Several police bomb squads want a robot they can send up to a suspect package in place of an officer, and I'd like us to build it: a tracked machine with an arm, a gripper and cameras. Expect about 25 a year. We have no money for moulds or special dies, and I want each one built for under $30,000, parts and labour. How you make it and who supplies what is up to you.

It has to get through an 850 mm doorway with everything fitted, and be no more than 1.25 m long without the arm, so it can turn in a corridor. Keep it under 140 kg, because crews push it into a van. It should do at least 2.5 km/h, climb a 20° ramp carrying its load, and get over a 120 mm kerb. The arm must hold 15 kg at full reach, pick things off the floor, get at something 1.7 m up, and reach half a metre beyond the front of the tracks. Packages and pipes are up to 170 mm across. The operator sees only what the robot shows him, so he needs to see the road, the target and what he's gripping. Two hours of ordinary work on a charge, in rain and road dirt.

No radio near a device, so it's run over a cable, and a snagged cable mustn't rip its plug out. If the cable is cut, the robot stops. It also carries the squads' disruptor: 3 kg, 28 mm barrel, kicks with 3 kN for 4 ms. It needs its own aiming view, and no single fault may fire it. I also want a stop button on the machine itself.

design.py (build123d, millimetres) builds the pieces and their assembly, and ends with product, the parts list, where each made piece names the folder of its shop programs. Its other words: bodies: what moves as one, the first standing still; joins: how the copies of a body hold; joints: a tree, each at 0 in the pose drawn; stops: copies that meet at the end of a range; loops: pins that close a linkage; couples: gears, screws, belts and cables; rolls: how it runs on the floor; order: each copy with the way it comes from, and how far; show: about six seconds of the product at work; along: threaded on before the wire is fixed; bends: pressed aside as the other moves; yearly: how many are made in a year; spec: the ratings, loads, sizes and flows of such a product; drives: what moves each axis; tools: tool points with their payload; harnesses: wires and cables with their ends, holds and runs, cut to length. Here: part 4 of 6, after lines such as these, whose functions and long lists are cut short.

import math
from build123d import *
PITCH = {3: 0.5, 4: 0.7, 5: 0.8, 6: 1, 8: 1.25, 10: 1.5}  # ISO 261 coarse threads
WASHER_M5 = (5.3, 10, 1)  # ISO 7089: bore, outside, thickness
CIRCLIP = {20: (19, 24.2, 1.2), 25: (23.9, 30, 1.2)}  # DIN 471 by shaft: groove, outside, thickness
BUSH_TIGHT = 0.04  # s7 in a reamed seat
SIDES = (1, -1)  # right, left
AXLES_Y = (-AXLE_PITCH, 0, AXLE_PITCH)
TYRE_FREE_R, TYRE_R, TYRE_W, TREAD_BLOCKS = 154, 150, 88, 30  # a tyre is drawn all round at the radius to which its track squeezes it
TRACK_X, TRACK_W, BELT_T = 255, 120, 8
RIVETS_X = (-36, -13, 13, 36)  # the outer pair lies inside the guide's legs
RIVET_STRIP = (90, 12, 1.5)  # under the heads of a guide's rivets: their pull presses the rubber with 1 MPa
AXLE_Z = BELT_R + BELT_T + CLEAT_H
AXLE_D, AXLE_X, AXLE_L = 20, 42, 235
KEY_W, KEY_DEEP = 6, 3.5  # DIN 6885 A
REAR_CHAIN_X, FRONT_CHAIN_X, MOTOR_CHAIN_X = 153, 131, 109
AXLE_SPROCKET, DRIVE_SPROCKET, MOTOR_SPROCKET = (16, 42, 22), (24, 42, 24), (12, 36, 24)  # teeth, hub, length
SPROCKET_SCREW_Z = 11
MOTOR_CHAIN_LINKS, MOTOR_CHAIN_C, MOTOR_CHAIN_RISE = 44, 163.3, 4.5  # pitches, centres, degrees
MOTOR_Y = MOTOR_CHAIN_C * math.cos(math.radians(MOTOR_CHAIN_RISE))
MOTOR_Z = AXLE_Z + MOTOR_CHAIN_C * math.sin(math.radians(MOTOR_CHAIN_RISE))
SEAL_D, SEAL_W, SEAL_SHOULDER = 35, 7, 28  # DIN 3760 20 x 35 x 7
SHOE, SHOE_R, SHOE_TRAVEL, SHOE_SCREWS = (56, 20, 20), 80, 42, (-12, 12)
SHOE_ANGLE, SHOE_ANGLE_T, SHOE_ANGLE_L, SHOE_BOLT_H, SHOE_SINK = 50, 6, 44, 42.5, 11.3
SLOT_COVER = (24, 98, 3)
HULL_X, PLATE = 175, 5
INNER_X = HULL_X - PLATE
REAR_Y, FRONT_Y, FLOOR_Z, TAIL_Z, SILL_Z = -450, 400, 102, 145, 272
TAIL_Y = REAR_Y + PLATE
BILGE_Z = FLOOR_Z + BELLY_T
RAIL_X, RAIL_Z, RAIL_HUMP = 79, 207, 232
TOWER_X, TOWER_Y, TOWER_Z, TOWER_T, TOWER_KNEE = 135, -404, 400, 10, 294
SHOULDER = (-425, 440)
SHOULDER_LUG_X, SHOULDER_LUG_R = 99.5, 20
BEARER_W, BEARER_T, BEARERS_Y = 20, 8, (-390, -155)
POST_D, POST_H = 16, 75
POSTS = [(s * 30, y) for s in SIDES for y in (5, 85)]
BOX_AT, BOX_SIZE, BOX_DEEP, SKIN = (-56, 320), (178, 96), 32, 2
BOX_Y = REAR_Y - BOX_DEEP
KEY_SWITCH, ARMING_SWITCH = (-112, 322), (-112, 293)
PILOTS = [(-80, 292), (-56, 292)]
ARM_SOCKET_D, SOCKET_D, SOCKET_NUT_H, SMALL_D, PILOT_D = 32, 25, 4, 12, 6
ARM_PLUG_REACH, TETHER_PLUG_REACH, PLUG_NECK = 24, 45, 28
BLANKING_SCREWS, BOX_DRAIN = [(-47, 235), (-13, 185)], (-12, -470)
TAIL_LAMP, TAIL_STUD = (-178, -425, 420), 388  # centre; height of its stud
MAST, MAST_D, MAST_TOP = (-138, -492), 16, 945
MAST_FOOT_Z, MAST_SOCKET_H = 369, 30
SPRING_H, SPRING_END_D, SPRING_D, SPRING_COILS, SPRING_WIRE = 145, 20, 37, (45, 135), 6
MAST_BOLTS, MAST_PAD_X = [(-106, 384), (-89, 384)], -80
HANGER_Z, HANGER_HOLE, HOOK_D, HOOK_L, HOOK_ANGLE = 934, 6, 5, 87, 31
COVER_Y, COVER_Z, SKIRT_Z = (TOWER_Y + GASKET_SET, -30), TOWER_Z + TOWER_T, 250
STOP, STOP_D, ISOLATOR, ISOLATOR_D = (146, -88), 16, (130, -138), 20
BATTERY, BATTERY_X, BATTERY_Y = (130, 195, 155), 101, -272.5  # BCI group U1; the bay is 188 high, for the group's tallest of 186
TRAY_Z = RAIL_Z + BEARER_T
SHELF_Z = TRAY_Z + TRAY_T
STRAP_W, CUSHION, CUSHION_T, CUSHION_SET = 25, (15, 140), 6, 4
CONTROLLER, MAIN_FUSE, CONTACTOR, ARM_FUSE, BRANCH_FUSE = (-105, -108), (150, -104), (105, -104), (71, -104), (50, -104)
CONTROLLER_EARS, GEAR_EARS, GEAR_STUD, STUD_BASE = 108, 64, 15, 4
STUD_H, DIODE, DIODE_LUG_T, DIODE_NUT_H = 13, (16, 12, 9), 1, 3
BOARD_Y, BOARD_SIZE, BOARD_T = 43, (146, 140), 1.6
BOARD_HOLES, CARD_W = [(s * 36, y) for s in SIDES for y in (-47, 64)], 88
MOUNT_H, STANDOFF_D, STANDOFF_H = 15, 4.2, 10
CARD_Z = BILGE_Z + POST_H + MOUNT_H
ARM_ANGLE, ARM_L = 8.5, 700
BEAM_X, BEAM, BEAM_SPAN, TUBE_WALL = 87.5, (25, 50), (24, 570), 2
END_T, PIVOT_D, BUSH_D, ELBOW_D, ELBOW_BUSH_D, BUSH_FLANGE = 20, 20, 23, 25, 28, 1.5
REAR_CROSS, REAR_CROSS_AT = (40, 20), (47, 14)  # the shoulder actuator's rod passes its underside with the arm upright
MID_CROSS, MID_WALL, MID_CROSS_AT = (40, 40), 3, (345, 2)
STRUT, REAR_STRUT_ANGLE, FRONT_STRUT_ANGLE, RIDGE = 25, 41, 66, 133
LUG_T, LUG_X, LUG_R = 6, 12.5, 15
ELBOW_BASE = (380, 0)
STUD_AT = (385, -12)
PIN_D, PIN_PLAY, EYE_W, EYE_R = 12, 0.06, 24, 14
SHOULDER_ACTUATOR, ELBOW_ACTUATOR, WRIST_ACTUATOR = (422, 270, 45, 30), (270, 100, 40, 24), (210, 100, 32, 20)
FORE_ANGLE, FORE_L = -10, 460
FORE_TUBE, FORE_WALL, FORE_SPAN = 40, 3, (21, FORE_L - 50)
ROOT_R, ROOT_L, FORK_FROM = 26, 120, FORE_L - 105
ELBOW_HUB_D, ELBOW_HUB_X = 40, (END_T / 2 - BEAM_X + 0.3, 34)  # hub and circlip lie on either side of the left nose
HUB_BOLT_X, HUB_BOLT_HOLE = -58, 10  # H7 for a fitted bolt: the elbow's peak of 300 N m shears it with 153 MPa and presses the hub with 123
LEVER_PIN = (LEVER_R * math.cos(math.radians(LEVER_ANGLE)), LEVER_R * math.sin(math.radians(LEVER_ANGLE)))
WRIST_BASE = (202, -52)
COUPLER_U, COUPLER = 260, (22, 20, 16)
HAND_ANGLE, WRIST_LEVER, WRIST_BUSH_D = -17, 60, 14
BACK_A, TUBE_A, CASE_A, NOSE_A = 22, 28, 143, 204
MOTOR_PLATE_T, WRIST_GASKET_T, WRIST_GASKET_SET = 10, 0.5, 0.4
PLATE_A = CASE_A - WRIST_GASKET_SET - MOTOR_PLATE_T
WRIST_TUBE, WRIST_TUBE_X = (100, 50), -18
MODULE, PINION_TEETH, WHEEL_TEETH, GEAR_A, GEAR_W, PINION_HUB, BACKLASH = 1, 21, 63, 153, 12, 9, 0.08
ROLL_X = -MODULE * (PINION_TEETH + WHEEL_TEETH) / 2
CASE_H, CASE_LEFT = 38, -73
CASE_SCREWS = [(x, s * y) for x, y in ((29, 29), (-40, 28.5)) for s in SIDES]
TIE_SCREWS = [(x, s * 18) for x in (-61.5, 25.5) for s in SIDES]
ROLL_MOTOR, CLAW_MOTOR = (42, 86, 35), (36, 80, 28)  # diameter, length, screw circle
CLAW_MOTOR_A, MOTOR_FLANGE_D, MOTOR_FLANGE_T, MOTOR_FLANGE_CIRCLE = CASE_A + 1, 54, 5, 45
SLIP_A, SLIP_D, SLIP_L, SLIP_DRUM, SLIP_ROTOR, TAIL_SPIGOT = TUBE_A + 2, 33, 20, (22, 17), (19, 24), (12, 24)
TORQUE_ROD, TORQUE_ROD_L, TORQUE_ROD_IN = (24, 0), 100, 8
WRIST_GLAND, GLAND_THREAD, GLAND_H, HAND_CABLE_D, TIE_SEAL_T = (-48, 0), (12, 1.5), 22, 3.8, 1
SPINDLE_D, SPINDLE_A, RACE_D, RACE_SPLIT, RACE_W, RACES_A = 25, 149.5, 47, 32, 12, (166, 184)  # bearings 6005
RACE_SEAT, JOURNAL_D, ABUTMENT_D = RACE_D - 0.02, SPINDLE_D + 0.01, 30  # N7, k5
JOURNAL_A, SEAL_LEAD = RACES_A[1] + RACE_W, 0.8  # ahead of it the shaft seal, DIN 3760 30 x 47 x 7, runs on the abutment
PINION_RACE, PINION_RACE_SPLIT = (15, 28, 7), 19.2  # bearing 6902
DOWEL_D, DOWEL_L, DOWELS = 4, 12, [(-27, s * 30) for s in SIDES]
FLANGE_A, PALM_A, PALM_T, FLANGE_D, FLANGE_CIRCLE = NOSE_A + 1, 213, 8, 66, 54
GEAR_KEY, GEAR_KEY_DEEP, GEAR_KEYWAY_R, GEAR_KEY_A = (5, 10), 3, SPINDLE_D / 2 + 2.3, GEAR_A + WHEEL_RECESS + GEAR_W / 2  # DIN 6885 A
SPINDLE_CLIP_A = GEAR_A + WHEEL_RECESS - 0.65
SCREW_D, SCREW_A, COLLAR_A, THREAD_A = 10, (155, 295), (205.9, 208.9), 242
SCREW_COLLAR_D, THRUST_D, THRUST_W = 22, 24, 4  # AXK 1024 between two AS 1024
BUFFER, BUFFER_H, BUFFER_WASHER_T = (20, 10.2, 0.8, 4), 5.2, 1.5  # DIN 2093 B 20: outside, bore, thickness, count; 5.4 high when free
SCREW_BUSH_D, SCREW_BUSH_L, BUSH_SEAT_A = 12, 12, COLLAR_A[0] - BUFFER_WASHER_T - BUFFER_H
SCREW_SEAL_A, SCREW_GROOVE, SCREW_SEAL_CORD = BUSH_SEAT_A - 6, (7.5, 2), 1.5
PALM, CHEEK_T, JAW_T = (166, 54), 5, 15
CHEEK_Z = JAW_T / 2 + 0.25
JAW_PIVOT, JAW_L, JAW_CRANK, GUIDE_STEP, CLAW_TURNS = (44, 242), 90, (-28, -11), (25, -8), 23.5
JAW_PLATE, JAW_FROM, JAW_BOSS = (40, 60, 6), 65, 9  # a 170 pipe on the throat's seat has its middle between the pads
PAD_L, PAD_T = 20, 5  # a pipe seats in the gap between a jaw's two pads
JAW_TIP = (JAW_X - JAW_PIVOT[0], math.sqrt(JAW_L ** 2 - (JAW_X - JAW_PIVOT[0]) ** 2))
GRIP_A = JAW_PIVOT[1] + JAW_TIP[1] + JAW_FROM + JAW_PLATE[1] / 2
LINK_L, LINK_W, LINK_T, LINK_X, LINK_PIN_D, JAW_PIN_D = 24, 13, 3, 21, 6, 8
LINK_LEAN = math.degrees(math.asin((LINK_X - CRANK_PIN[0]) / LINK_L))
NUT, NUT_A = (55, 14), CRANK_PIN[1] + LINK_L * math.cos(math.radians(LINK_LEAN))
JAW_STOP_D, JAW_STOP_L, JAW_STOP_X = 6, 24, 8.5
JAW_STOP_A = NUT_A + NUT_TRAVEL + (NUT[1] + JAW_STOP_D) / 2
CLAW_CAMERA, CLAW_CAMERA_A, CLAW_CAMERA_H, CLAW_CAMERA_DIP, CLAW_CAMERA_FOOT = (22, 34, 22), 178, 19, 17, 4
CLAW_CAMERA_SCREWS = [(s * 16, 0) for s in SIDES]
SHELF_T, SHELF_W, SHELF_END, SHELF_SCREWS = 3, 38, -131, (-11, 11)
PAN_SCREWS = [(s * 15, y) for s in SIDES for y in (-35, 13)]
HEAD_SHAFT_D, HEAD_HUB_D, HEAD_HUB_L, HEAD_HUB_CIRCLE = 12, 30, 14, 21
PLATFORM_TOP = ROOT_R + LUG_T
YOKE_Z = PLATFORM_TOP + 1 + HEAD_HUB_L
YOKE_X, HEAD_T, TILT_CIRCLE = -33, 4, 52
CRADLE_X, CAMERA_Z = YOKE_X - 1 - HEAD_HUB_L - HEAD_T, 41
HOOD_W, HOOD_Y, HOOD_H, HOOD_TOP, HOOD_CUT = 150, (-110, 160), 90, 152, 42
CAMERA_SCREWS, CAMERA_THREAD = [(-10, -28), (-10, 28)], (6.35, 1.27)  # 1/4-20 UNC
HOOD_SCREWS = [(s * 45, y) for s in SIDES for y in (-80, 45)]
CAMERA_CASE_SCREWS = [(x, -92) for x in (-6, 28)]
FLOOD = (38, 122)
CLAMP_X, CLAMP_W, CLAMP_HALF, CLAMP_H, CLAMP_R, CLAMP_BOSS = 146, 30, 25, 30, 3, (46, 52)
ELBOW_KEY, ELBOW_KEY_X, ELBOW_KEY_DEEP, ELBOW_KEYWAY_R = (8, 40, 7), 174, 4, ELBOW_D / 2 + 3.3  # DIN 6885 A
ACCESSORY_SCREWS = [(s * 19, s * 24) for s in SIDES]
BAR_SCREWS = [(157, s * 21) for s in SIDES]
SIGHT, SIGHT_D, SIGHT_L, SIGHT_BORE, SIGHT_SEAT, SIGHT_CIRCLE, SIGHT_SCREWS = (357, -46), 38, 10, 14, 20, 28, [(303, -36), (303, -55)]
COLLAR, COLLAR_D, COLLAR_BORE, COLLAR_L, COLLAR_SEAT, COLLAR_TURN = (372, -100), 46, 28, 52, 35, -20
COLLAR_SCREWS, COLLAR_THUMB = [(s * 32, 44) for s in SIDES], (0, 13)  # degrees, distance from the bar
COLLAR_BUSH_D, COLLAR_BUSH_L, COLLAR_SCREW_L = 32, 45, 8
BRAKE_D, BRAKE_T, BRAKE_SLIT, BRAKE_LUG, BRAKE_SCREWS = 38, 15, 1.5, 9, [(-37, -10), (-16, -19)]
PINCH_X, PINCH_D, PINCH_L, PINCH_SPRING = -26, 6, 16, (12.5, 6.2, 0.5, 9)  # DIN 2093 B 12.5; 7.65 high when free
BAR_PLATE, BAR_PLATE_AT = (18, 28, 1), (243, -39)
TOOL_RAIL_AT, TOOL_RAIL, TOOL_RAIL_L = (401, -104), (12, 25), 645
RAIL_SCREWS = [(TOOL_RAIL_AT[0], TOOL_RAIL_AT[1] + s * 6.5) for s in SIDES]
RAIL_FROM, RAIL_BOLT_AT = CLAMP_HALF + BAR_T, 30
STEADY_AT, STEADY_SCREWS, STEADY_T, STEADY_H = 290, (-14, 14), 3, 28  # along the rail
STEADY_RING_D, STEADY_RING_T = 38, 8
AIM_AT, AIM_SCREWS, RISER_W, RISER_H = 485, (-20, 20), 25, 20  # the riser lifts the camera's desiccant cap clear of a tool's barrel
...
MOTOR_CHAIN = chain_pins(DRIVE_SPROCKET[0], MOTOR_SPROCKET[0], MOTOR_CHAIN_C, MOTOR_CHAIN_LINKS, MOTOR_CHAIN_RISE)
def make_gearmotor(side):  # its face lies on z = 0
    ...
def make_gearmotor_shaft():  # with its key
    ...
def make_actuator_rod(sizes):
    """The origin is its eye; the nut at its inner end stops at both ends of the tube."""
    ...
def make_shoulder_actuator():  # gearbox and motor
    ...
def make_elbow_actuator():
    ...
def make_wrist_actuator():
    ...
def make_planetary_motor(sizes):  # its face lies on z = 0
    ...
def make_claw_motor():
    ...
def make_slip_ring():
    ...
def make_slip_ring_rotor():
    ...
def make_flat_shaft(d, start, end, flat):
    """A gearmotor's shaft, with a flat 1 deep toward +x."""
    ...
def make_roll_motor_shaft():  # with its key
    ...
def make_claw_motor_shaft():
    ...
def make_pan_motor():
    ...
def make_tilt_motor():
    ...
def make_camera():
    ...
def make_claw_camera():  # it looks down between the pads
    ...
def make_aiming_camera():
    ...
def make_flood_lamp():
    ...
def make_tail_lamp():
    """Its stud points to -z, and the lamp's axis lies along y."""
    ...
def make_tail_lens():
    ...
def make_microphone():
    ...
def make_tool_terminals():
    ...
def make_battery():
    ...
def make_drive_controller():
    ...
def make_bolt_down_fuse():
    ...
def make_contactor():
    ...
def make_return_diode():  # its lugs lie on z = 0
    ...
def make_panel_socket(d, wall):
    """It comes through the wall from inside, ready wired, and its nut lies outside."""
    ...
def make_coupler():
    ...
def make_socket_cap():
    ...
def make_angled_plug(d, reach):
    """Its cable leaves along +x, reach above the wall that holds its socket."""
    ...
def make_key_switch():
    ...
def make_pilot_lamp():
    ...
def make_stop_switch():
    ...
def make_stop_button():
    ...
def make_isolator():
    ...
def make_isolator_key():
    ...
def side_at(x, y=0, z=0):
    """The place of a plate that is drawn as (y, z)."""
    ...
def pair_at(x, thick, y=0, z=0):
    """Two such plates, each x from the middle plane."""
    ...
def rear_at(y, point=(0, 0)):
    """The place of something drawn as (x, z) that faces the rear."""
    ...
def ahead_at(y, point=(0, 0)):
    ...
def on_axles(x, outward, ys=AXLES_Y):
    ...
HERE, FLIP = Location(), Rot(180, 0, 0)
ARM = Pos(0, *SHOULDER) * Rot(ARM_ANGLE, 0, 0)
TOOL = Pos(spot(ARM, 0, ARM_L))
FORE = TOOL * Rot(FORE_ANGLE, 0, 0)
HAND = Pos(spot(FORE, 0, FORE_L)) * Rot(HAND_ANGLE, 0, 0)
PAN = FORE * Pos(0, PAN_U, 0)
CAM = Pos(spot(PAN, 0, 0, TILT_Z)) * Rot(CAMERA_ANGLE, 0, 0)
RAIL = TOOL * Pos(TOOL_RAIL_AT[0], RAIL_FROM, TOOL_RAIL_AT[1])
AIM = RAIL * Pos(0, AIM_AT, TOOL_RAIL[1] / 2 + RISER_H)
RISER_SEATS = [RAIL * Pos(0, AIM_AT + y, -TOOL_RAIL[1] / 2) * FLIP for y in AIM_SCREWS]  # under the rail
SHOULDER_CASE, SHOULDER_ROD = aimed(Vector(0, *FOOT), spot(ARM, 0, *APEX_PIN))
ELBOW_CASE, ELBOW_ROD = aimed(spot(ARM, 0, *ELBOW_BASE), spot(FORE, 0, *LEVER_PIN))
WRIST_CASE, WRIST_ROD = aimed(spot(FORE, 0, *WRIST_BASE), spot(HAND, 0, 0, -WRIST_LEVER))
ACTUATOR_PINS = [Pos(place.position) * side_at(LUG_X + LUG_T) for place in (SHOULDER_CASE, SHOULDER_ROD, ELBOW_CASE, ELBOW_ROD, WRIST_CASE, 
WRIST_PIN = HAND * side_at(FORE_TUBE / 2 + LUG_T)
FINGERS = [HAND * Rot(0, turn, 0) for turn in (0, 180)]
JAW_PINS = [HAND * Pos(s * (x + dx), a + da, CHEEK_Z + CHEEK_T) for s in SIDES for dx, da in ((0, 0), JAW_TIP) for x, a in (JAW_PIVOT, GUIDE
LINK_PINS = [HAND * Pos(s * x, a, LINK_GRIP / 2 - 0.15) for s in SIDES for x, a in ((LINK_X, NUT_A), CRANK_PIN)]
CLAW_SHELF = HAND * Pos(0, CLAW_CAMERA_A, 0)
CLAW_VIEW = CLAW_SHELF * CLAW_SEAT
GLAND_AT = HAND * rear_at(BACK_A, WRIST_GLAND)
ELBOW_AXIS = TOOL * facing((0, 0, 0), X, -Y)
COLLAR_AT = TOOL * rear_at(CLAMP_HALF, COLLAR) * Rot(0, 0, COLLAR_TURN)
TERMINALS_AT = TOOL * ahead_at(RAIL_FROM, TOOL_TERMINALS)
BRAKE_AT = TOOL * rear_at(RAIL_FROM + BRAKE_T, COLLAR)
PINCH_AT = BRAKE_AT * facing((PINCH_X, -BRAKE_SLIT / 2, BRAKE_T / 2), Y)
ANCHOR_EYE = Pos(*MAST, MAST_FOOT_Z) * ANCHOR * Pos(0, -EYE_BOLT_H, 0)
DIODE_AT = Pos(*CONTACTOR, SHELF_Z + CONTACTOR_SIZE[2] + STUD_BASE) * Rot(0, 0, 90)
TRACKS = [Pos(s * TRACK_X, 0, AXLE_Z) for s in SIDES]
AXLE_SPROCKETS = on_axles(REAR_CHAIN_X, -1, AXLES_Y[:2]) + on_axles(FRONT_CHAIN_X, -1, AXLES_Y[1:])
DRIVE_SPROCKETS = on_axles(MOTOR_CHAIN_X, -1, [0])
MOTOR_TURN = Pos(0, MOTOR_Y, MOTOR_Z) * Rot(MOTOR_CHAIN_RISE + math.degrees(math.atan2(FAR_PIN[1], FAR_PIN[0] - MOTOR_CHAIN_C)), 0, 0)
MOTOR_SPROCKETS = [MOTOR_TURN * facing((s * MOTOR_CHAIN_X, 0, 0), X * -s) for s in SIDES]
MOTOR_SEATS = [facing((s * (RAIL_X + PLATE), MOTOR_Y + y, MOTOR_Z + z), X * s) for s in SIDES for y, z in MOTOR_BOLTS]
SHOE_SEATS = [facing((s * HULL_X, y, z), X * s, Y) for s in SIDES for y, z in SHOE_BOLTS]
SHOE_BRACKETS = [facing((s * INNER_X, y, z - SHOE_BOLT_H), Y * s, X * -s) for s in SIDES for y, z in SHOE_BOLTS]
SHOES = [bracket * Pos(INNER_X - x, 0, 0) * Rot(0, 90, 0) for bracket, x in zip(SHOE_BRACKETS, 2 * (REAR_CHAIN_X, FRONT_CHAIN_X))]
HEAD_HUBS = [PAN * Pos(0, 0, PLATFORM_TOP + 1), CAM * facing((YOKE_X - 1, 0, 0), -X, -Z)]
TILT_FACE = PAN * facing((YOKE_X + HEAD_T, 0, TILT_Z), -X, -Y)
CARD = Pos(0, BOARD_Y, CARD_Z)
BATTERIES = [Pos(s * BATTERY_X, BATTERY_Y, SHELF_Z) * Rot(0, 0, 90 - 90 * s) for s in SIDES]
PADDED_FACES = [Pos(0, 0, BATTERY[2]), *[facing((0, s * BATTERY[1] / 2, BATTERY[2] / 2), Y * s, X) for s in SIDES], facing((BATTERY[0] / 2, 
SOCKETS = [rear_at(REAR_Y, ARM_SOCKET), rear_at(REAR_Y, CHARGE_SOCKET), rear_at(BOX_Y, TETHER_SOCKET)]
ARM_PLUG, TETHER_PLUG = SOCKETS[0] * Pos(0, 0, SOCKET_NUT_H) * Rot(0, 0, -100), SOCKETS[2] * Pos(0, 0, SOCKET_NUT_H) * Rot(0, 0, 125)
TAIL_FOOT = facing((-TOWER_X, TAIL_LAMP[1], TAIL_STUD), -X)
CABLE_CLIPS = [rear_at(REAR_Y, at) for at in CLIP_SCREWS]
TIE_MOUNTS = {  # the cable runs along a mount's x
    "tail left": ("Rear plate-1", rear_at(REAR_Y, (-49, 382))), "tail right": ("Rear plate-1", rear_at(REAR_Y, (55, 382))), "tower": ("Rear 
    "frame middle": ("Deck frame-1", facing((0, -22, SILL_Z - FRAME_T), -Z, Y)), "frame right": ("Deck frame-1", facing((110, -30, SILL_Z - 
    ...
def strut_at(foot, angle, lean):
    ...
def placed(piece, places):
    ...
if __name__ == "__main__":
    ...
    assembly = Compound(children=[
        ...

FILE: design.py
        *placed(make_sprocket(*DRIVE_SPROCKET), DRIVE_SPROCKETS),  # Drive sprocket
        *placed(make_sprocket(*MOTOR_SPROCKET), MOTOR_SPROCKETS),  # Motor sprocket
        *placed(make_set_screw(5, 6), [place * facing((AXLE_D / 2 + KEY_W - KEY_DEEP + 6, 0, SPROCKET_SCREW_Z), X) for place in AXLE_SPROCKETS + DRIVE_SPROCKETS + MOTOR_SPROCKETS]),  # Sprocket set screw
        *placed(make_chain(AXLE_CHAIN), [side_at(s * x, y, AXLE_Z) for x, y in zip((REAR_CHAIN_X, FRONT_CHAIN_X), AXLES_Y) for s in SIDES]),  # Axle chain
        *placed(make_chain(MOTOR_CHAIN), [side_at(s * MOTOR_CHAIN_X, 0, AXLE_Z) * Rot(0, 0, MOTOR_CHAIN_RISE) for s in SIDES]),  # Motor chain
        facing((RAIL_X, MOTOR_Y, MOTOR_Z), X, Y) * make_gearmotor(1),  # Right gearmotor-1
        facing((-RAIL_X, MOTOR_Y, MOTOR_Z), -X, Y) * make_gearmotor(-1),  # Left gearmotor-1
        MOTOR_TURN * facing((RAIL_X, 0, 0), X) * make_gearmotor_shaft(),  # Right gearmotor shaft-1
        MOTOR_TURN * facing((-RAIL_X, 0, 0), -X) * make_gearmotor_shaft(),  # Left gearmotor shaft-1
        *placed(make_flanged_cap_screw(), MOTOR_SEATS),  # Gearmotor bolt
        *placed(make_access_plug(), [seat * Pos(0, 0, INNER_X - RAIL_X) for seat in MOTOR_SEATS]),  # Access plug
        *placed(make_shoe_bracket(), SHOE_BRACKETS),  # Shoe bracket
        *placed(make_chain_shoe(), [shoe * Pos(0, SHOE_ANGLE_T, -SHOE[2] / 2) for shoe in SHOES]),  # Chain shoe
        *placed(make_countersunk_screw(5, 16), [shoe * facing((x, 0.05, 0), -Y) for shoe in SHOES for x in SHOE_SCREWS]),  # Shoe screw
        *placed(make_slot_cover(), SHOE_SEATS),  # Slot cover
        *placed(make_cap_screw(8, 16), [seat * Pos(0, 0, SLOT_COVER[2] + 1.6) for seat in SHOE_SEATS]),  # Shoe bolt
        *placed(make_ring(8.4, 16, 1.6), [seat * Pos(0, 0, SLOT_COVER[2]) for seat in SHOE_SEATS]),  # Shoe washer
        *placed(make_wheel_rim(), on_axles(TRACK_X, 1)),  # Rim
        *placed(make_tyre(), on_axles(TRACK_X, 1)),  # Tyre
        *placed(make_ring(8.4, 30, 3), on_axles(AXLE_X + AXLE_L, 1)),  # Wheel washer
        *placed(make_locking_bolt(), on_axles(AXLE_X + AXLE_L + 3, 1)),  # Wheel bolt
        *placed(make_track_belt(), TRACKS),  # Track belt
        *placed(make_cleat(), [track * place * side_at(0) for track in TRACKS for place in CLEAT_PLACES]),  # Cleat
        *placed(make_tyre_guide(), [track * place * Pos(0, 0, -BELT_T) * FLIP for track in TRACKS for place in GUIDE_PLACES]),  # Tyre guide
        *placed(make_rivet_strip(), [track * place for track in TRACKS for place in GUIDE_PLACES]),  # Rivet strip
        *placed(make_rivet(), [track * place * Pos(x, 0, RIVET_STRIP[2]) for track in TRACKS for place in GUIDE_PLACES for x in RIVETS_X]),  # Track rivet

        Pos(0, 0, TRAY_Z) * make_right_battery_tray(),  # Right battery tray-1
        Pos(0, 0, TRAY_Z) * make_left_battery_tray(),  # Left battery tray-1
        *placed(make_battery(), BATTERIES),  # Battery
        *placed(make_battery_strap(), [Pos(s * BATTERY_X, BATTERY_Y, SHELF_Z) for s in SIDES]),  # Battery strap
        *placed(make_battery_pad(), [battery * face * Pos(0, 0, CUSHION_SET - CUSHION_T) for battery in BATTERIES for face in PADDED_FACES]),  # Battery pad
        *placed(make_cap_screw(6, 16), [Pos(s * BATTERY_X, y, SHELF_Z + SKIN) for s in SIDES for y in BEARERS_Y]),  # Tray screw
        Pos(*CONTROLLER, SHELF_Z) * make_drive_controller(),  # Drive controller-1
        Pos(*MAIN_FUSE, SHELF_Z) * Rot(0, 0, 90) * make_bolt_down_fuse(),  # Main fuse-1
        Pos(*ARM_FUSE, SHELF_Z) * Rot(0, 0, 90) * make_bolt_down_fuse(),  # Arm fuse-1
        Pos(*BRANCH_FUSE, SHELF_Z) * Rot(0, 0, 90) * make_bolt_down_fuse(),  # Branch fuse-1
        Pos(*CONTACTOR, SHELF_Z) * Rot(0, 0, 90) * make_contactor(),  # Contactor-1
        DIODE_AT * make_return_diode(),  # Return diode-1
        *placed(make_panel_nut(6, 10, DIODE_NUT_H), [DIODE_AT * Pos(s * GEAR_STUD, 0, DIODE_LUG_T) for s in SIDES]),  # Diode nut
        *placed(make_button_screw(4, 8), [Pos(x, y, SHELF_Z + 3) for x, y in POWER_SCREWS + CONTROLLER_SCREWS]),  # Power gear screw
        *placed(make_clinch_nut(4), [Pos(x, y, TRAY_Z) * FLIP for x, y in POWER_SCREWS + CONTROLLER_SCREWS]),  # Tray nut
        *placed(make_rubber_mount(), [Pos(x, y, BILGE_Z + POST_H) for x, y in POSTS]),  # Rubber mount
        CARD * make_electronics_tray(),  # Electronics tray-1
        *placed(make_button_screw(4, 6), [Pos(x, y, CARD_Z + SKIN) for x, y in POSTS]),  # Mount screw
        *placed(make_ring(3, STANDOFF_D, STANDOFF_H), [CARD * Pos(x, y, 0) for x, y in BOARD_HOLES]),  # Standoff
        CARD * Pos(0, 0, STANDOFF_H) * make_control_board(),  # Control board-1
        *placed(make_button_screw(3, 8), [CARD * Pos(x, y, STANDOFF_H + BOARD_T) for x, y in BOARD_HOLES]),  # Board screw
        SOCKETS[0] * make_panel_socket(ARM_SOCKET_D, PLATE),  # Arm socket-1
        SOCKETS[1] * make_panel_socket(SOCKET_D, PLATE),  # Charging socket-1
        SOCKETS[2] * make_panel_socket(SOCKET_D, SKIN),  # Tether socket-1
        SOCKETS[0] * make_panel_nut(ARM_SOCKET_D, 36, SOCKET_NUT_H),  # Arm socket nut-1
        *placed(make_panel_nut(SOCKET_D, 30, SOCKET_NUT_H), SOCKETS[1:]),  # Socket nut
        ARM_PLUG * make_angled_plug(ARM_SOCKET_D, ARM_PLUG_REACH),  # Arm plug-1
        SOCKETS[1] * Pos(0, 0, SOCKET_NUT_H) * make_socket_cap(),  # Socket cap-1
        TETHER_PLUG * make_angled_plug(SOCKET_D, TETHER_PLUG_REACH),  # Tether plug-1
        *placed(make_button_screw(5, 8), [rear_at(REAR_Y, p) for p in BLANKING_SCREWS]),  # Blanking screw
        Pos(*BOX_DRAIN, BOX_AT[1] - BOX_SIZE[1] / 2 + SKIN) * make_clinch_nut(4),  # Drain nut-1
        Pos(*BOX_DRAIN, BOX_AT[1] - BOX_SIZE[1] / 2) * FLIP * make_button_screw(4, 6),  # Drain screw-1
        rear_at(BOX_Y, KEY_SWITCH) * make_key_switch(),  # Key switch-1
        rear_at(BOX_Y, ARMING_SWITCH) * make_key_switch(),  # Arming switch-1
        *placed(make_panel_nut(SMALL_D, 14, 3), [ahead_at(BOX_Y + SKIN, p) for p in (KEY_SWITCH, ARMING_SWITCH)]),  # Small panel nut
        *placed(make_pilot_lamp(), [rear_at(BOX_Y, p) for p in PILOTS]),  # Pilot lamp
        TAIL_FOOT * make_tail_lamp(),  # Tail lamp-1
        rear_at(TAIL_LAMP[1] - 17, TAIL_LAMP[::2]) * make_tail_lens(),  # Tail lamp lens-1
        *placed(make_panel_nut(10, 14, 5), [TAIL_FOOT * Pos(0, 0, -TOWER_T) * FLIP, CAM * Pos(*FLOOD, HOOD_TOP - SKIN) * FLIP]),  # Lamp nut
        Pos(*STOP, COVER_Z) * make_stop_switch(),  # Stop switch-1
        Pos(*STOP, COVER_Z + 9) * make_stop_button(),  # Stop button-1
        Pos(*STOP, COVER_Z - SKIN) * FLIP * make_panel_nut(STOP_D, 19, 4),  # Stop switch nut-1
        Pos(*ISOLATOR, COVER_Z) * make_isolator(),  # Isolator-1
        Pos(*ISOLATOR, COVER_Z) * make_panel_nut(ISOLATOR_D, 24, 4),  # Isolator nut-1
        Pos(*ISOLATOR, COVER_Z) * make_isolator_key(),  # Isolator key-1
        *placed(make_tie_mount(), [place for host, place in TIE_MOUNTS.values()]),  # Tie mount
        *placed(make_cable_clip(), CABLE_CLIPS),  # Cable clip
        *placed(make_button_screw(5, 8), [place * Pos(0, 0, 2) for place in CABLE_CLIPS]),  # Clip screw
        Pos(*MAST, MAST_FOOT_Z) * make_mast_socket(),  # Mast socket-1
        rear_at(TAIL_Y + TOWER_T) * make_mast_backing(),  # Mast backing-1
        *placed(make_cap_screw(8, 25), [ahead_at(TAIL_Y + TOWER_T, p) for p in MAST_BOLTS]),  # Mast bolt
        Pos(*MAST, MAST_FOOT_Z + MAST_SOCKET_H) * make_mast_spring(),  # Mast spring-1
        Pos(*MAST, MAST_FOOT_Z + MAST_SOCKET_H + SPRING_H) * make_mast(),  # Mast-1
        Pos(*MAST, HANGER_Z) * make_tether_hanger(),  # Tether hanger-1
        ANCHOR_EYE * make_tether_grip(),  # Tether grip-1

        *placed(make_beam(), [ARM * ahead_at(0, (s * BEAM_X, 0)) for s in SIDES]),  # Beam
        *placed(make_beam_heel(), [ARM * p for p in pair_at(BUSH_X - END_T, END_T)]),  # Beam heel
        *placed(make_beam_nose(), [ARM * p for p in pair_at(BUSH_X - END_T, END_T, ARM_L)]),  # Beam nose
        ARM * side_at(0, *REAR_CROSS_AT) * make_rear_cross_tube(),  # Rear cross tube-1
        ARM * side_at(0, *MID_CROSS_AT) * make_middle_cross_tube(),  # Middle cross tube-1
        strut_at(REAR_STRUT_FOOT, REAR_STRUT_ANGLE, 1) * make_rear_strut(),  # Rear strut-1
        strut_at(FRONT_STRUT_FOOT, FRONT_STRUT_ANGLE, -1) * make_front_strut(),  # Front strut-1
        ARM * Pos(0, 0, RIDGE) * make_ridge_cap(),  # Ridge cap-1
        *placed(make_ridge_cheek(), [ARM * p for p in pair_at(LUG_X, LUG_T)]),  # Ridge cheek
        *placed(make_elbow_lug(), [ARM * p for p in pair_at(LUG_X, LUG_T, *ELBOW_BASE)]),  # Elbow lug
        ARM * side_at(BEAM_X + BEAM[0] / 2, *STUD_AT) * make_strap_stud(),  # Strap stud-1
        *placed(make_flanged_bush(PIVOT_D, BUSH_D + BUSH_TIGHT, END_T + BUSH_FLANGE, 30, BUSH_FLANGE), [ARM * facing((s * BUSH_X, 0, 0), X * s) for s in SIDES]),  # Pivot bush
        *placed(make_flanged_bush(ELBOW_D, ELBOW_BUSH_D + BUSH_TIGHT, END_T + BUSH_FLANGE, 35, BUSH_FLANGE), [ARM * facing((s * BUSH_X, ARM_L, 0), X * s) for s in SIDES]),  # Elbow bush
        side_at(0, *SHOULDER) * make_shoulder_pin(),  # Shoulder pin-1
        *placed(make_set_screw(5, 10), [Pos(s * (SHOULDER_LUG_X + TOWER_T / 2), SHOULDER[0], SHOULDER[1] + SHOULDER_LUG_R - 0.02) for s in SIDES]),  # Lug set screw
        *placed(make_circlip(PIVOT_D), [side_at(s * SHOULDER_CLIP_X, *SHOULDER) for s in SIDES]),  # Pivot circlip
        SHOULDER_CASE * make_shoulder_actuator(),  # Shoulder actuator-1
        SHOULDER_ROD * make_actuator_rod(SHOULDER_ACTUATOR),  # Shoulder actuator rod-1
        ELBOW_CASE * make_elbow_actuator(),  # Elbow actuator-1
        ELBOW_ROD * make_actuator_rod(ELBOW_ACTUATOR),  # Elbow actuator rod-1
        WRIST_CASE * make_wrist_actuator(),  # Wrist actuator-1
        WRIST_ROD * make_actuator_rod(WRIST_ACTUATOR),  # Wrist actuator rod-1
        *placed(make_actuator_pin(), ACTUATOR_PINS),  # Actuator pin
        WRIST_PIN * make_wrist_pin(),  # Wrist pin-1
        *placed(make_e_clip(PIN_D), [*[p * Pos(0, 0, -ACTUATOR_GRIP) * FLIP for p in ACTUATOR_PINS], WRIST_PIN * Pos(0, 0, -WRIST_GRIP) * FLIP]),  # Pin clip

        FORE * ahead_at(0) * make_forearm_tube(),  # Forearm tube-1
        *placed(make_root_plate(), [FORE * p for p in pair_at(FORE_TUBE / 2, LUG_T)]),  # Root plate
        *placed(make_fork_plate(), [FORE * p for p in pair_at(FORE_TUBE / 2, LUG_T, FORE_L)]),  # Fork plate
        *placed(make_elbow_lever(), [FORE * p for p in pair_at(LUG_X, LUG_T, *LEVER_PIN)]),  # Elbow lever
        *placed(make_wrist_lug(), [FORE * p for p in pair_at(LUG_X, LUG_T, *WRIST_BASE)]),  # Wrist lug
        FORE * facing((0, 0, 0), X) * make_elbow_hub(),  # Elbow hub-1
        ELBOW_AXIS * make_elbow_shaft(),  # Elbow shaft-1
        TOOL * side_at(-ELBOW_CLIP_X) * make_circlip(ELBOW_D),  # Elbow circlip-1
        FORE * ahead_at(ELBOW_HUB_D / 2, (HUB_BOLT_X, 0)) * make_shoulder_screw(HUB_BOLT_HOLE, ELBOW_HUB_D),  # Hub bolt-1
        FORE * rear_at(-ELBOW_HUB_D / 2, (HUB_BOLT_X, 0)) * make_lock_nut(8),  # Hub nut-1
        FORE * Pos(0, 0, ROOT_R) * make_camera_platform(),  # Camera platform-1
        FORE * Pos(0, COUPLER_U, FORE_TUBE / 2) * make_coupler(),  # Hand connector-1

        *placed(make_knuckle_plate(), [HAND * p for p in pair_at(LUG_X, LUG_T)]),  # Knuckle plate
        *placed(make_flanged_bush(PIN_D, WRIST_BUSH_D + BUSH_TIGHT, 7, 20, 1), [HAND * facing((s * (LUG_X + LUG_T), 0, 0), X * s) for s in SIDES]),  # Wrist bush
        HAND * ahead_at(BACK_A) * make_wrist_back_plate(),  # Wrist back plate-1
        GLAND_AT * make_gland(),  # Wrist gland-1
        HAND * ahead_at(0, (WRIST_TUBE_X, 0)) * make_wrist_tube(),  # Wrist tube-1
        HAND * ahead_at(PLATE_A - WRIST_GASKET_T) * make_tube_gasket(),  # Tube gasket-1
        HAND * ahead_at(PLATE_A) * make_motor_plate(),  # Motor plate-1
        HAND * ahead_at(PLATE_A + MOTOR_PLATE_T) * make_case_gasket(),  # Case gasket-1
        *placed(make_ring(5.7, 10, TIE_SEAL_T), [HAND * rear_at(BACK_A, p) for p in TIE_SCREWS]),  # Tie screw seal
        *placed(make_cap_screw(5, 120), [HAND * rear_at(BACK_A - TIE_SEAL_T, p) for p in TIE_SCREWS]),  # Tie screw
        HAND * ahead_at(PLATE_A, (ROLL_X, 0)) * make_planetary_motor(ROLL_MOTOR),  # Roll motor-1
        HAND * ahead_at(PLATE_A, (ROLL_X, 0)) * make_roll_motor_shaft(),  # Roll motor shaft-1
        HAND * ahead_at(CLAW_MOTOR_A) * make_claw_motor(),  # Claw motor-1
        HAND * ahead_at(CLAW_MOTOR_A) * make_claw_motor_shaft(),  # Claw motor shaft-1
        HAND * ahead_at(CLAW_MOTOR_A) * make_motor_flange(),  # Motor flange-1
        *placed(make_countersunk_screw(3, 12), [HAND * ahead_at(CLAW_MOTOR_A + MOTOR_FLANGE_T, p) for p in CLAW_MOTOR_SCREWS]),  # Claw motor screw
        *placed(make_countersunk_screw(3, 16), [*[HAND * ahead_at(PLATE_A + MOTOR_PLATE_T, p) for p in MOTOR_SCREWS], *[HAND * rear_at(CLAW_MOTOR_A, p) for p in MOTOR_FLANGE_SCREWS]]),  # Wrist motor screw
        HAND * ahead_at(SLIP_A) * make_slip_ring(),  # Slip ring-1
        HAND * ahead_at(SLIP_A) * make_slip_ring_rotor(),  # Slip ring rotor-1
        HAND * ahead_at(PLATE_A + TORQUE_ROD_IN, TORQUE_ROD) * make_threaded_rod(4, TORQUE_ROD_L),  # Torque rod-1
        HAND * rear_at(PLATE_A, TORQUE_ROD) * make_panel_nut(4, 7, 3.2),  # Torque rod nut-1
        HAND * rear_at(GEAR_A + GEAR_W, (ROLL_X, 0)) * make_roll_pinion(),  # Roll pinion-1
        HAND * facing((ROLL_X - 9, GEAR_A - PINION_HUB / 2, 0), -X) * make_set_screw(4, 5),  # Pinion set screw-1
        HAND * ahead_at(CASE_A) * make_gear_case(),  # Gear case-1
        *placed(make_dowel(DOWEL_D, DOWEL_L), [HAND * ahead_at(CASE_A - DOWEL_L / 2, p) for p in DOWELS]),  # Case dowel
        *placed(make_cap_screw(5, 70), [HAND * ahead_at(NOSE_A, p) for p in CASE_SCREWS]),  # Case screw
        HAND * ahead_at(RACES_A[0], (ROLL_X, 0)) * make_ring(PINION_RACE_SPLIT + 0.1, *PINION_RACE[1:]),  # Pinion bearing outer-1
        HAND * ahead_at(RACES_A[0], (ROLL_X, 0)) * make_ring(PINION_RACE[0], PINION_RACE_SPLIT, PINION_RACE[2]),  # Pinion bearing inner-1
        CLAW_SHELF * make_claw_camera_bracket(),  # Claw camera bracket-1
        *placed(make_button_screw(4, 10), [CLAW_SHELF * facing((CASE_LEFT - SHELF_T, 0, z), -X) for z in SHELF_SCREWS]),  # Bracket screw
        *placed(make_clinch_nut(4), [CLAW_VIEW * Pos(x, y, -SHELF_T) * FLIP for x, y in CLAW_CAMERA_SCREWS]),  # Bracket nut
        CLAW_VIEW * make_claw_camera(),  # Claw camera-1
        *placed(make_button_screw(4, 10), [CLAW_VIEW * Pos(x, y, CLAW_CAMERA_FOOT) for x, y in CLAW_CAMERA_SCREWS]),  # Claw camera screw
        *placed(make_ring(RACE_SPLIT + 0.1, RACE_D, RACE_W), [HAND * ahead_at(a) for a in RACES_A]),  # Spindle bearing outer
        *placed(make_ring(SPINDLE_D, RACE_SPLIT, RACE_W), [HAND * ahead_at(a) for a in RACES_A]),  # Spindle bearing inner
        HAND * ahead_at(RACES_A[0] + RACE_W) * make_bearing_spacer(),  # Bearing spacer-1
        HAND * ahead_at(NOSE_A - SEAL_LEAD - SEAL_W) * make_shaft_seal(ABUTMENT_D, RACE_D),  # Spindle seal-1
        HAND * ahead_at(0) * make_roll_spindle(),  # Roll spindle-1
        HAND * facing((SPINDLE_D / 2 - GEAR_KEY_DEEP, GEAR_KEY_A, 0), X, Y) * make_key(*GEAR_KEY),  # Spindle key-1
        HAND * ahead_at(GEAR_A) * make_roll_wheel(),  # Roll wheel-1
        HAND * ahead_at(SPINDLE_CLIP_A) * Rot(0, 0, 90) * make_circlip(SPINDLE_D),  # Spindle circlip-1
        HAND * rear_at(BUSH_SEAT_A) * make_ring(SCREW_D, SCREW_BUSH_D + BUSH_TIGHT, SCREW_BUSH_L),  # Screw bush-1
        HAND * ahead_at(SCREW_SEAL_A) * make_screw_seal(),  # Screw O-ring-1
        HAND * ahead_at(BUSH_SEAT_A) * make_disc_stack(BUFFER, BUFFER_H),  # Claw buffer spring-1
        HAND * rear_at(COLLAR_A[0]) * make_ring(BUFFER[1], BUFFER[0], BUFFER_WASHER_T),  # Buffer washer-1
        HAND * rear_at(PALM_A) * make_ring(SCREW_D, THRUST_D, THRUST_W),  # Thrust bearing-1
        HAND * ahead_at(PALM_A) * make_ring(SCREW_D, SCREW_BUSH_D + BUSH_TIGHT, PALM_T),  # Palm bush-1
        HAND * ahead_at(0) * make_claw_screw(),  # Claw screw-1
        HAND * ahead_at(PALM_A) * make_palm(),  # Palm-1
        *placed(make_palm_cheek(), [finger * Pos(0, 0, CHEEK_Z) for finger in FINGERS]),  # Palm cheek
        *placed(make_dowel(JAW_STOP_D, JAW_STOP_L), [HAND * Pos(s * JAW_STOP_X, JAW_STOP_A, -JAW_STOP_L / 2) for s in SIDES]),  # Jaw stop

        HAND * Pos(0, JAW_STOP_A + JAW_STOP_D / 2, -(JAW_T + 1) / 2) * make_throat_seat(),  # Throat seat-1
        *placed(make_button_screw(6, 16), [HAND * ahead_at(PALM_A + PALM_T, p) for p in circle_of(FLANGE_CIRCLE, 4, 45)]),  # Palm screw
        HAND * Pos(0, NUT_A, -JAW_T / 2) * make_claw_nut(),  # Claw nut-1
        *placed(make_jaw_lever(), [finger * Pos(*JAW_PIVOT, -JAW_T / 2) for finger in FINGERS]),  # Jaw lever
        *placed(make_jaw_guide(), [finger * Pos(*GUIDE_PIVOT, -JAW_T / 2) for finger in FINGERS]),  # Jaw guide
        *placed(make_jaw_cheek(), [finger * Pos(*JAW_PIVOT, z) * Pos(*JAW_TIP) for finger in FINGERS for z in (CHEEK_Z, -CHEEK_Z - CHEEK_T)]),  # Jaw cheek
        *placed(make_jaw(), [finger * facing((PAD_T, GRIP_A, 0), X) for finger in FINGERS]),  # Jaw
        *placed(make_jaw_pad(), [finger * facing((0, GRIP_A + s * (JAW_PLATE[1] - PAD_L) / 2, 0), X) for s in SIDES for finger in FINGERS]),  # Jaw pad
        *placed(make_jaw_link(), [HAND * Pos(s * LINK_X, NUT_A, 0) * Rot(0, 0, -s * LINK_LEAN) * Pos(0, -LINK_L / 2, 0) * flip * Pos(0, 0, JAW_T / 2 + 0.15) for s in SIDES for flip in (HERE, FLIP)]),  # Jaw link
        *placed(make_jaw_pin(), JAW_PINS),  # Jaw pin
        *placed(make_e_clip(JAW_PIN_D), [p * Pos(0, 0, -JAW_GRIP) * Rot(0, 0, -90) * FLIP for p in JAW_PINS]),  # Jaw pin clip
        *placed(make_link_pin(), LINK_PINS),  # Link pin
        *placed(make_e_clip(LINK_PIN_D), [p * Pos(0, 0, -LINK_GRIP) * Rot(0, 0, -90) * FLIP for p in LINK_PINS]),  # Link pin clip

        PAN * Pos(0, 0, ROOT_R) * make_pan_motor(),  # Pan motor-1
        PAN * Pos(0, 0, ROOT_R) * make_flat_shaft(HEAD_SHAFT_D, -25.9, 20, 12),  # Pan motor shaft-1
        *placed(make_button_screw(4, 12), [PAN * Pos(x, y, PLATFORM_TOP) for x, y in PAN_SCREWS]),  # Pan motor screw
        PAN * Pos(0, 0, PLATFORM_TOP) * make_ring(12.5, 28, 1),  # Pan thrust washer-1
        *placed(make_head_hub(), HEAD_HUBS),  # Head hub
        *placed(make_set_screw(6, 10), [hub * facing((HEAD_SHAFT_D / 2 + 9, 0, HEAD_HUB_L / 2), X) for hub in HEAD_HUBS]),  # Hub set screw
        *placed(make_button_screw(4, 12), [hub * Pos(x, y, HEAD_HUB_L + HEAD_T) for hub in HEAD_HUBS for x, y in HUB_SCREWS]),  # Hub screw
        PAN * Pos(0, 0, YOKE_Z) * make_pan_yoke(),  # Pan yoke-1
        TILT_FACE * make_tilt_motor(),  # Tilt motor-1
        HEAD_HUBS[1] * Pos(0, 0, -HEAD_T - 1) * make_flat_shaft(HEAD_SHAFT_D, -25.9, 18, 12),  # Tilt motor shaft-1
        *placed(make_button_screw(4, 10), [TILT_FACE * Pos(x, y, HEAD_T) for x, y in TILT_SCREWS]),  # Tilt motor screw
        CAM * make_camera_cradle(),  # Camera cradle-1
        CAM * make_camera(),  # Camera-1
        *placed(make_button_screw(CAMERA_THREAD[0], 12.7), [CAM * Pos(x, y, CAMERA_Z - HEAD_T) * FLIP for x, y in CAMERA_SCREWS]),  # Camera screw
        *placed(make_button_screw(4, 8), [CAM * Pos(x, y, CAMERA_Z) * FLIP for x, y in CAMERA_CASE_SCREWS]),  # Camera case screw
        CAM * Pos(0, 0, HOOD_TOP) * make_camera_hood(),  # Camera hood-1
        *placed(make_button_screw(4, 8), [CAM * Pos(x, y, HOOD_TOP) for x, y in HOOD_SCREWS]),  # Hood screw
        CAM * Pos(*FLOOD, HOOD_TOP) * make_flood_lamp(),  # Flood lamp-1

        TOOL * side_at(0) * make_elbow_spacer(),  # Elbow spacer-1
        ELBOW_AXIS * facing((ELBOW_D / 2 - ELBOW_KEY_DEEP, 0, ELBOW_KEY_X), X) * make_key(*ELBOW_KEY),  # Elbow key-1
        ELBOW_AXIS * Pos(0, 0, CLAMP_X) * make_outrigger_clamp(),  # Outrigger clamp-1
        ELBOW_AXIS * facing((ELBOW_D / 2 - ELBOW_KEY_DEEP + ELBOW_KEY[2] + 12, 0, CLAMP_X + CLAMP_W / 2), X) * make_cap_screw(6, 12),  # Clamp screw-1
        *placed(make_cap_screw(5, 8), [ELBOW_AXIS * Pos(x, y, CLAMP_X + CLAMP_W) for x, y in ACCESSORY_SCREWS]),  # Accessory screw
        TOOL * Pos(CLAMP_X + CLAMP_W / 2, MIC_Y, -CLAMP_H) * make_microphone(),  # Microphone-1
        TOOL * rear_at(RAIL_FROM) * make_outrigger_bar(),  # Outrigger bar-1
        TOOL * rear_at(CLAMP_HALF, BAR_PLATE_AT) * make_bar_plate(),  # Bar plate-1
        *placed(make_cap_screw(10, 40), [TOOL * ahead_at(RAIL_FROM, p) for p in BAR_SCREWS]),  # Bar screw
        TERMINALS_AT * make_tool_terminals(),  # Tool terminals-1
        TOOL * rear_at(CLAMP_HALF) * make_sight_bracket(),  # Sight bracket-1
        TOOL * rear_at(CLAMP_HALF - LUG_T, SIGHT) * make_sight_ring(),  # Sight ring-1
        *placed(make_button_screw(3, 16), [TOOL * rear_at(CLAMP_HALF - LUG_T - SIGHT_L, p) for p in circle_of(SIGHT_CIRCLE, 2, 0, SIGHT)]),  # Sight ring screw
        *placed(make_cap_screw(5, 14), [TOOL * rear_at(CLAMP_HALF - LUG_T, p) for p in SIGHT_SCREWS]),  # Sight screw
        COLLAR_AT * make_tool_collar(),  # Tool collar-1
        COLLAR_AT * Pos(0, 0, COLLAR_L - 1 - COLLAR_BUSH_L) * make_ring(COLLAR_BORE + 0.1, COLLAR_BUSH_D - 0.04, COLLAR_BUSH_L),  # Collar bush-1
        BRAKE_AT * make_recoil_brake(),  # Recoil brake-1
        *placed(make_cap_screw(5, 25), [BRAKE_AT * Pos(x, y, 0) * FLIP for x, y in BRAKE_SCREWS]),  # Brake screw
        PINCH_AT * Pos(0, 0, BRAKE_SLIT + BRAKE_LUG) * make_disc_stack(PINCH_SPRING, PINCH_L - BRAKE_SLIT - BRAKE_LUG),  # Pinch spring-1
        PINCH_AT * Pos(0, 0, PINCH_L) * make_shoulder_screw(PINCH_D, PINCH_L),  # Pinch screw-1
        *placed(make_cap_screw(5, COLLAR_SCREW_L), [COLLAR_AT * on_collar(*place) for place in COLLAR_SCREWS]),  # Collar screw
        COLLAR_AT * on_collar(*COLLAR_THUMB) * make_wing_screw(),  # Collar wing screw-1
        RAIL * ahead_at(0) * make_tool_rail(),  # Tool rail-1
        *placed(make_cap_screw(6, 30), [TOOL * rear_at(CLAMP_HALF, p) for p in RAIL_SCREWS]),  # Rail screw
        RAIL * Pos(0, RAIL_BOLT_AT, TOOL_RAIL[1] / 2) * make_hex_bolt(6, 12),  # Rail bolt-1
        RAIL * Pos(TOOL_RAIL[0] / 2, STEADY_AT, 0) * make_tool_steady(),  # Tool steady-1
        *placed(make_button_screw(5, 12), [RAIL * side_at(TOOL_RAIL[0] / 2 + STEADY_T, STEADY_AT + y) for y in STEADY_SCREWS]),  # Steady screw
        TOOL * rear_at(RAIL_FROM + STEADY_AT + STEADY_RING_T / 2, COLLAR) * make_steady_ring(),  # Steady ring-1
        RAIL * Pos(COLLAR[0] - TOOL_RAIL_AT[0], STEADY_AT, STEADY_H) * make_button_screw(5, 8),  # Steady ring screw-1
        RAIL * ahead_at(TOOL_RAIL_L) * make_rail_tip(),  # Rail tip-1
        RAIL * ahead_at(TOOL_RAIL_L + TIP_L) * make_button_screw(6, 30),  # Tip screw-1
        AIM * ahead_at(0, (0, -RISER_H / 2)) * make_camera_riser(),  # Camera riser-1
        AIM * make_aiming_camera(),  # Aiming camera-1
        *placed(make_ring(*WASHER_M5), RISER_SEATS),  # Riser washer
        *placed(make_cap_screw(5, 55), [seat * Pos(0, 0, WASHER_M5[2]) for seat in RISER_SEATS]),  # Riser screw
        AIM * Pos(0, 0, AIM_CAMERA[2] + AIM_HOOD_T) * make_aiming_hood(),  # Aiming hood-1
        AIM * Pos(0, 0, AIM_CAMERA[2] + AIM_HOOD_T) * make_hood_plate(),  # Hood plate-1
        *placed(make_button_screw(4, 12), [AIM * Pos(0, y, AIM_CAMERA[2] + AIM_HOOD_T + AIM_PLATE[2]) for y in AIM_SCREWS]),  # Aiming hood screw
        *placed(make_button_screw(3, 6), [AIM * rear_at(AIM_HOOD[1], p) for p in AIM_BACK_SCREWS]),  # Hood back screw
    ])


# Pieces

SHEET_ALU, ALU, HARD_ALU, STEEL, STAINLESS = "aluminium 5052-H32", "aluminium 6061-T6", "aluminium 7075-T6", "mild steel S235", "stainless steel 304"
WHITE, BLACK, BRIGHT = "#ecece4 paint", "#26282b paint", "stainless steel"


def made(material, finish, *names):
    return {name: {"folder": name.lower().replace(" ", "_"), "material": material, "finish": finish} for name in names}


def thread(male, d, start, end, pitch=None):
    return {"male": male, "d": d, "pitch": pitch or PITCH[d], "from": start, "to": end}


def axial(male, d, z0, z1, pitch=None, at=(0, 0)):
    return thread(male, d, (*at, z0), (*at, z1), pitch)


def unit(name, material, finish, grams, *threads):
    return {"bought": name, "material": material, "finish": finish, "grams": grams, **({"threads": list(threads)} if threads else {})}


def panel_nut(d, pitch, height, grams):
    return unit(f"panel nut M{d} x {pitch}", "brass", "nickel", grams, axial(False, d, 0, height, pitch))


def sprocket(sizes, grams):
    return unit(f"sprocket 08B-1, {sizes[0]} teeth, bore 20, keyway 6", "steel C45", "steel", grams, thread(False, 5, (sizes[1] / 2, 0, SPROCKET_SCREW_Z), (12.8, 0, SPROCKET_SCREW_Z)))


def panel_socket(kind, d, finish, grams):
    return unit(f"sealed circular jam nut socket, {kind}", "aluminium", finish, grams, axial(True, d, 0, SOCKET_NUT_H, 1.5), axial(True, d - 2, SOCKET_NUT_H, SOCKET_NUT_H + 10, 1.5))


def circlip(shaft, grams):
    return {**unit(f"shaft circlip DIN 471 {shaft} x {CIRCLIP[shaft][2]}", "spring steel", "blackened steel", grams), "flexible": True}


def shoulder_screw(d, length, grams):
    screw, tail = SHOULDER_SCREW[d][:2]
    return unit(f"shoulder screw ISO 7379 {d} x {length}, M{screw}, 12.9", "steel", "blackened steel", grams, axial(True, screw, -length, -length - tail))


def moving_unit(case, output, name, finish, grams, output_grams, *threads):
    return {case: unit(name, "aluminium", finish, grams, *threads), f"{case} {output}": unit(name, "stainless steel", "chrome", output_grams)}


FLANGE_UNIT, WHEEL = "two-bolt flanged ball bearing, bore 20, cast housing with centring recess 50", f"pneumatic wheel 4.10/3.50-6 with inner tube, {2 * TYRE_FREE_R} x {TYRE_W}, keyed bore 20, 160 kg"
GEARMOTOR = "worm gear motor 24 V 350 W, 25:1, 108 rpm, 24 N m, 31 N m for 10 min, with spring-applied brake, {} hand"
STOP_UNIT, ISOLATOR_UNIT, TAIL_UNIT = "emergency stop button 16 mm, twist release, 1 NC, tabs 2.8", "battery isolator switch 48 V 100 A with removable key", "LED pedestal lamp 24 V 2 W"

PIECES = {
    **made(SHEET_ALU, WHITE, "Belly pan", "Side plate", "Inner rail", "Rear plate", "Deck frame", "Rear sill", "Right tower cheek", "Left tower cheek", "Tower top", "Shoulder lug", "Foot lug",
           "Mast backing", "Junction box", "Aerial bracket", "Deck cover", "Battery cover", "Fuse door", "Handle bracket", "Camera hood", "Aiming hood", "Slot cover"),
    **made(ALU, WHITE, "Floor rib", "Tray bearer", "Tray post", "Handle post", "Mast socket"),
    **made(SHEET_ALU, "aluminium", "Right battery tray", "Left battery tray", "Battery strap", "Electronics tray", "Tool steady", "Bar plate"),
    **made("foam", "black rubber", "Deck gasket", "Tower gasket", "Door gasket", "Battery pad"),
    **made("PA6", "white plastic", "Chain shoe"),
    **made("rubber EPDM", "black rubber", "Arm rest", "Slot flap", "Cover liner", "Jaw pad", "Throat seat"),
    **made("rubber NBR", "black rubber", "Tube gasket", "Case gasket"),
    **made("rubber NR", "#57555a plastic", "Track belt"),
    **made("rubber NR", "#8b8884 plastic", "Cleat"),
    **made(STAINLESS, BRIGHT, "Jaw link"),
    **made(HARD_ALU, "aluminium", "Mast"),
    **made(HARD_ALU, BLACK, "Outrigger bar", "Outrigger clamp", "Tool rail"),
    **made("stainless steel 303", BRIGHT, "Wrist pin", "Jaw pin", "Roll spindle", "Bearing spacer"),
    **made("alloy steel 42CrMo4", "nickel", "Claw screw", "Elbow shaft"),
    **made("steel C45", "blackened steel", "Roll wheel", "Roll pinion"),  # they run in grease
    **made("steel C45", "zinc steel", "Axle", "Tyre guide"),
    **made("steel C45", "nickel", "Shoulder pin", "Actuator pin", "Link pin"),
    **made(STEEL, "zinc steel", "Pan yoke", "Camera cradle", "Shoe bracket"),
    **made(STEEL, "#3c3d40 zinc steel", "Rivet strip"),
    **made(SHEET_ALU, BLACK, "Claw camera bracket"),
    **made(STEEL, WHITE, "Beam", "Beam heel", "Beam nose", "Rear cross tube", "Middle cross tube", "Rear strut", "Front strut", "Ridge cap", "Ridge cheek", "Elbow lug", "Strap stud"),
    **made(ALU, BLACK, "Handle", "Forearm tube", "Root plate", "Fork plate", "Elbow lever", "Wrist lug", "Elbow hub", "Camera platform", "Knuckle plate", "Wrist back plate", "Wrist tube",
           "Gear case", "Palm", "Palm cheek"),
    **made(ALU, "aluminium", "Centring ring", "Seal carrier", "Motor plate", "Motor flange", "Jaw", "Jaw cheek", "Jaw lever", "Jaw guide", "Head hub", "Elbow spacer", "Sight ring", "Steady ring",
           "Rail tip", "Camera riser"),
    **made(ALU, "#7d8187 paint", "Sight bracket", "Hood plate"),
    **made(ALU, "#857a6b paint", "Tool collar"),
    **made("phosphor bronze", "bronze", "Claw nut", "Recoil brake"),
    **made("FR4", "green plastic", "Control board"),

    # screws that have no lock nut or lock washer are set with medium thread locker
    **{name: {"bought": size} for size, names in {
        "ISO7380 M3x6": ["Hood back screw"], "ISO7380 M3x8": ["Board screw"], "ISO7380 M3x16": ["Sight ring screw"],
        "ISO7380 M4x6": ["Mount screw", "Drain screw"], "ISO7380 M4x8": ["Power gear screw", "Hood screw", "Camera case screw"], "ISO7380 M4x10": ["Tilt motor screw", "Claw camera screw", "Bracket screw"],
        "ISO7380 M4x12": ["Pan motor screw", "Hub screw", "Aiming hood screw"], "ISO7380 M5x8": ["Clip screw", "Blanking screw", "Steady ring screw"], "ISO7380 M5x10": ["Cover screw"],
        "ISO7380 M5x12": ["Steady screw"], "ISO7380 M6x12": ["Deck screw"], "ISO7380 M6x16": ["Palm screw"], "ISO7380 M6x30": ["Tip screw"], "ISO7380 M6x35": ["Handle screw"],
        "ISO4762 M5x8": ["Accessory screw", "Collar screw"], "ISO4762 M5x14": ["Sight screw"], "ISO4762 M5x25": ["Brake screw"], "ISO4762 M5x55": ["Riser screw"], "ISO4762 M5x70": ["Case screw"], "ISO4762 M5x120": ["Tie screw"],
        "ISO4762 M6x12": ["Clamp screw"], "ISO4762 M6x16": ["Tray screw"], "ISO4762 M6x30": ["Rail screw"], "ISO4762 M8x16": ["Shoe bolt"], "ISO4762 M8x25": ["Mast bolt"], "ISO4762 M10x40": ["Bar screw"],
        "ISO10642 M3x12": ["Claw motor screw"], "ISO10642 M3x16": ["Wrist motor screw"], "ISO10642 M5x16": ["Shoe screw"], "ISO4017 M6x12": ["Rail bolt"], "ISO4017 M10x30": ["Flange bolt"],
        "ISO7089 M5": ["Cover washer", "Riser washer"], "ISO7089 M8": ["Shoe washer"], "ISO4032 M4": ["Torque rod nut"], "ISO7040 M6": ["Handle nut"], "ISO7040 M8": ["Hub nut"], "ISO7040 M10": ["Flange nut"],
        "CLINCH M4": ["Tray nut", "Drain nut", "Bracket nut"], "CLINCH M5": ["Door nut"], "ISO2338 4x12": ["Case dowel"], "ISO2338 6x24": ["Jaw stop"],
        "ISO4026 M4x5": ["Pinion set screw"], "ISO4026 M5x6": ["Sprocket set screw"], "ISO4026 M5x10": ["Lug set screw"], "ISO4026 M6x10": ["Hub set screw"], "ISO4026 M6x5": ["Ring set screw"],
        "DIN6799 9": ["Pin clip"], "DIN6799 6": ["Jaw pin clip"], "DIN6799 4": ["Link pin clip"], "STANDOFF M3x10": ["Standoff"],
        "ROD M4x100": ["Torque rod"], "ORING 7x1.5": ["Screw O-ring"], "BEARING 6902": ["Pinion bearing outer", "Pinion bearing inner"],
        "BEARING 6005": ["Spindle bearing outer", "Spindle bearing inner"]}.items() for name in names},
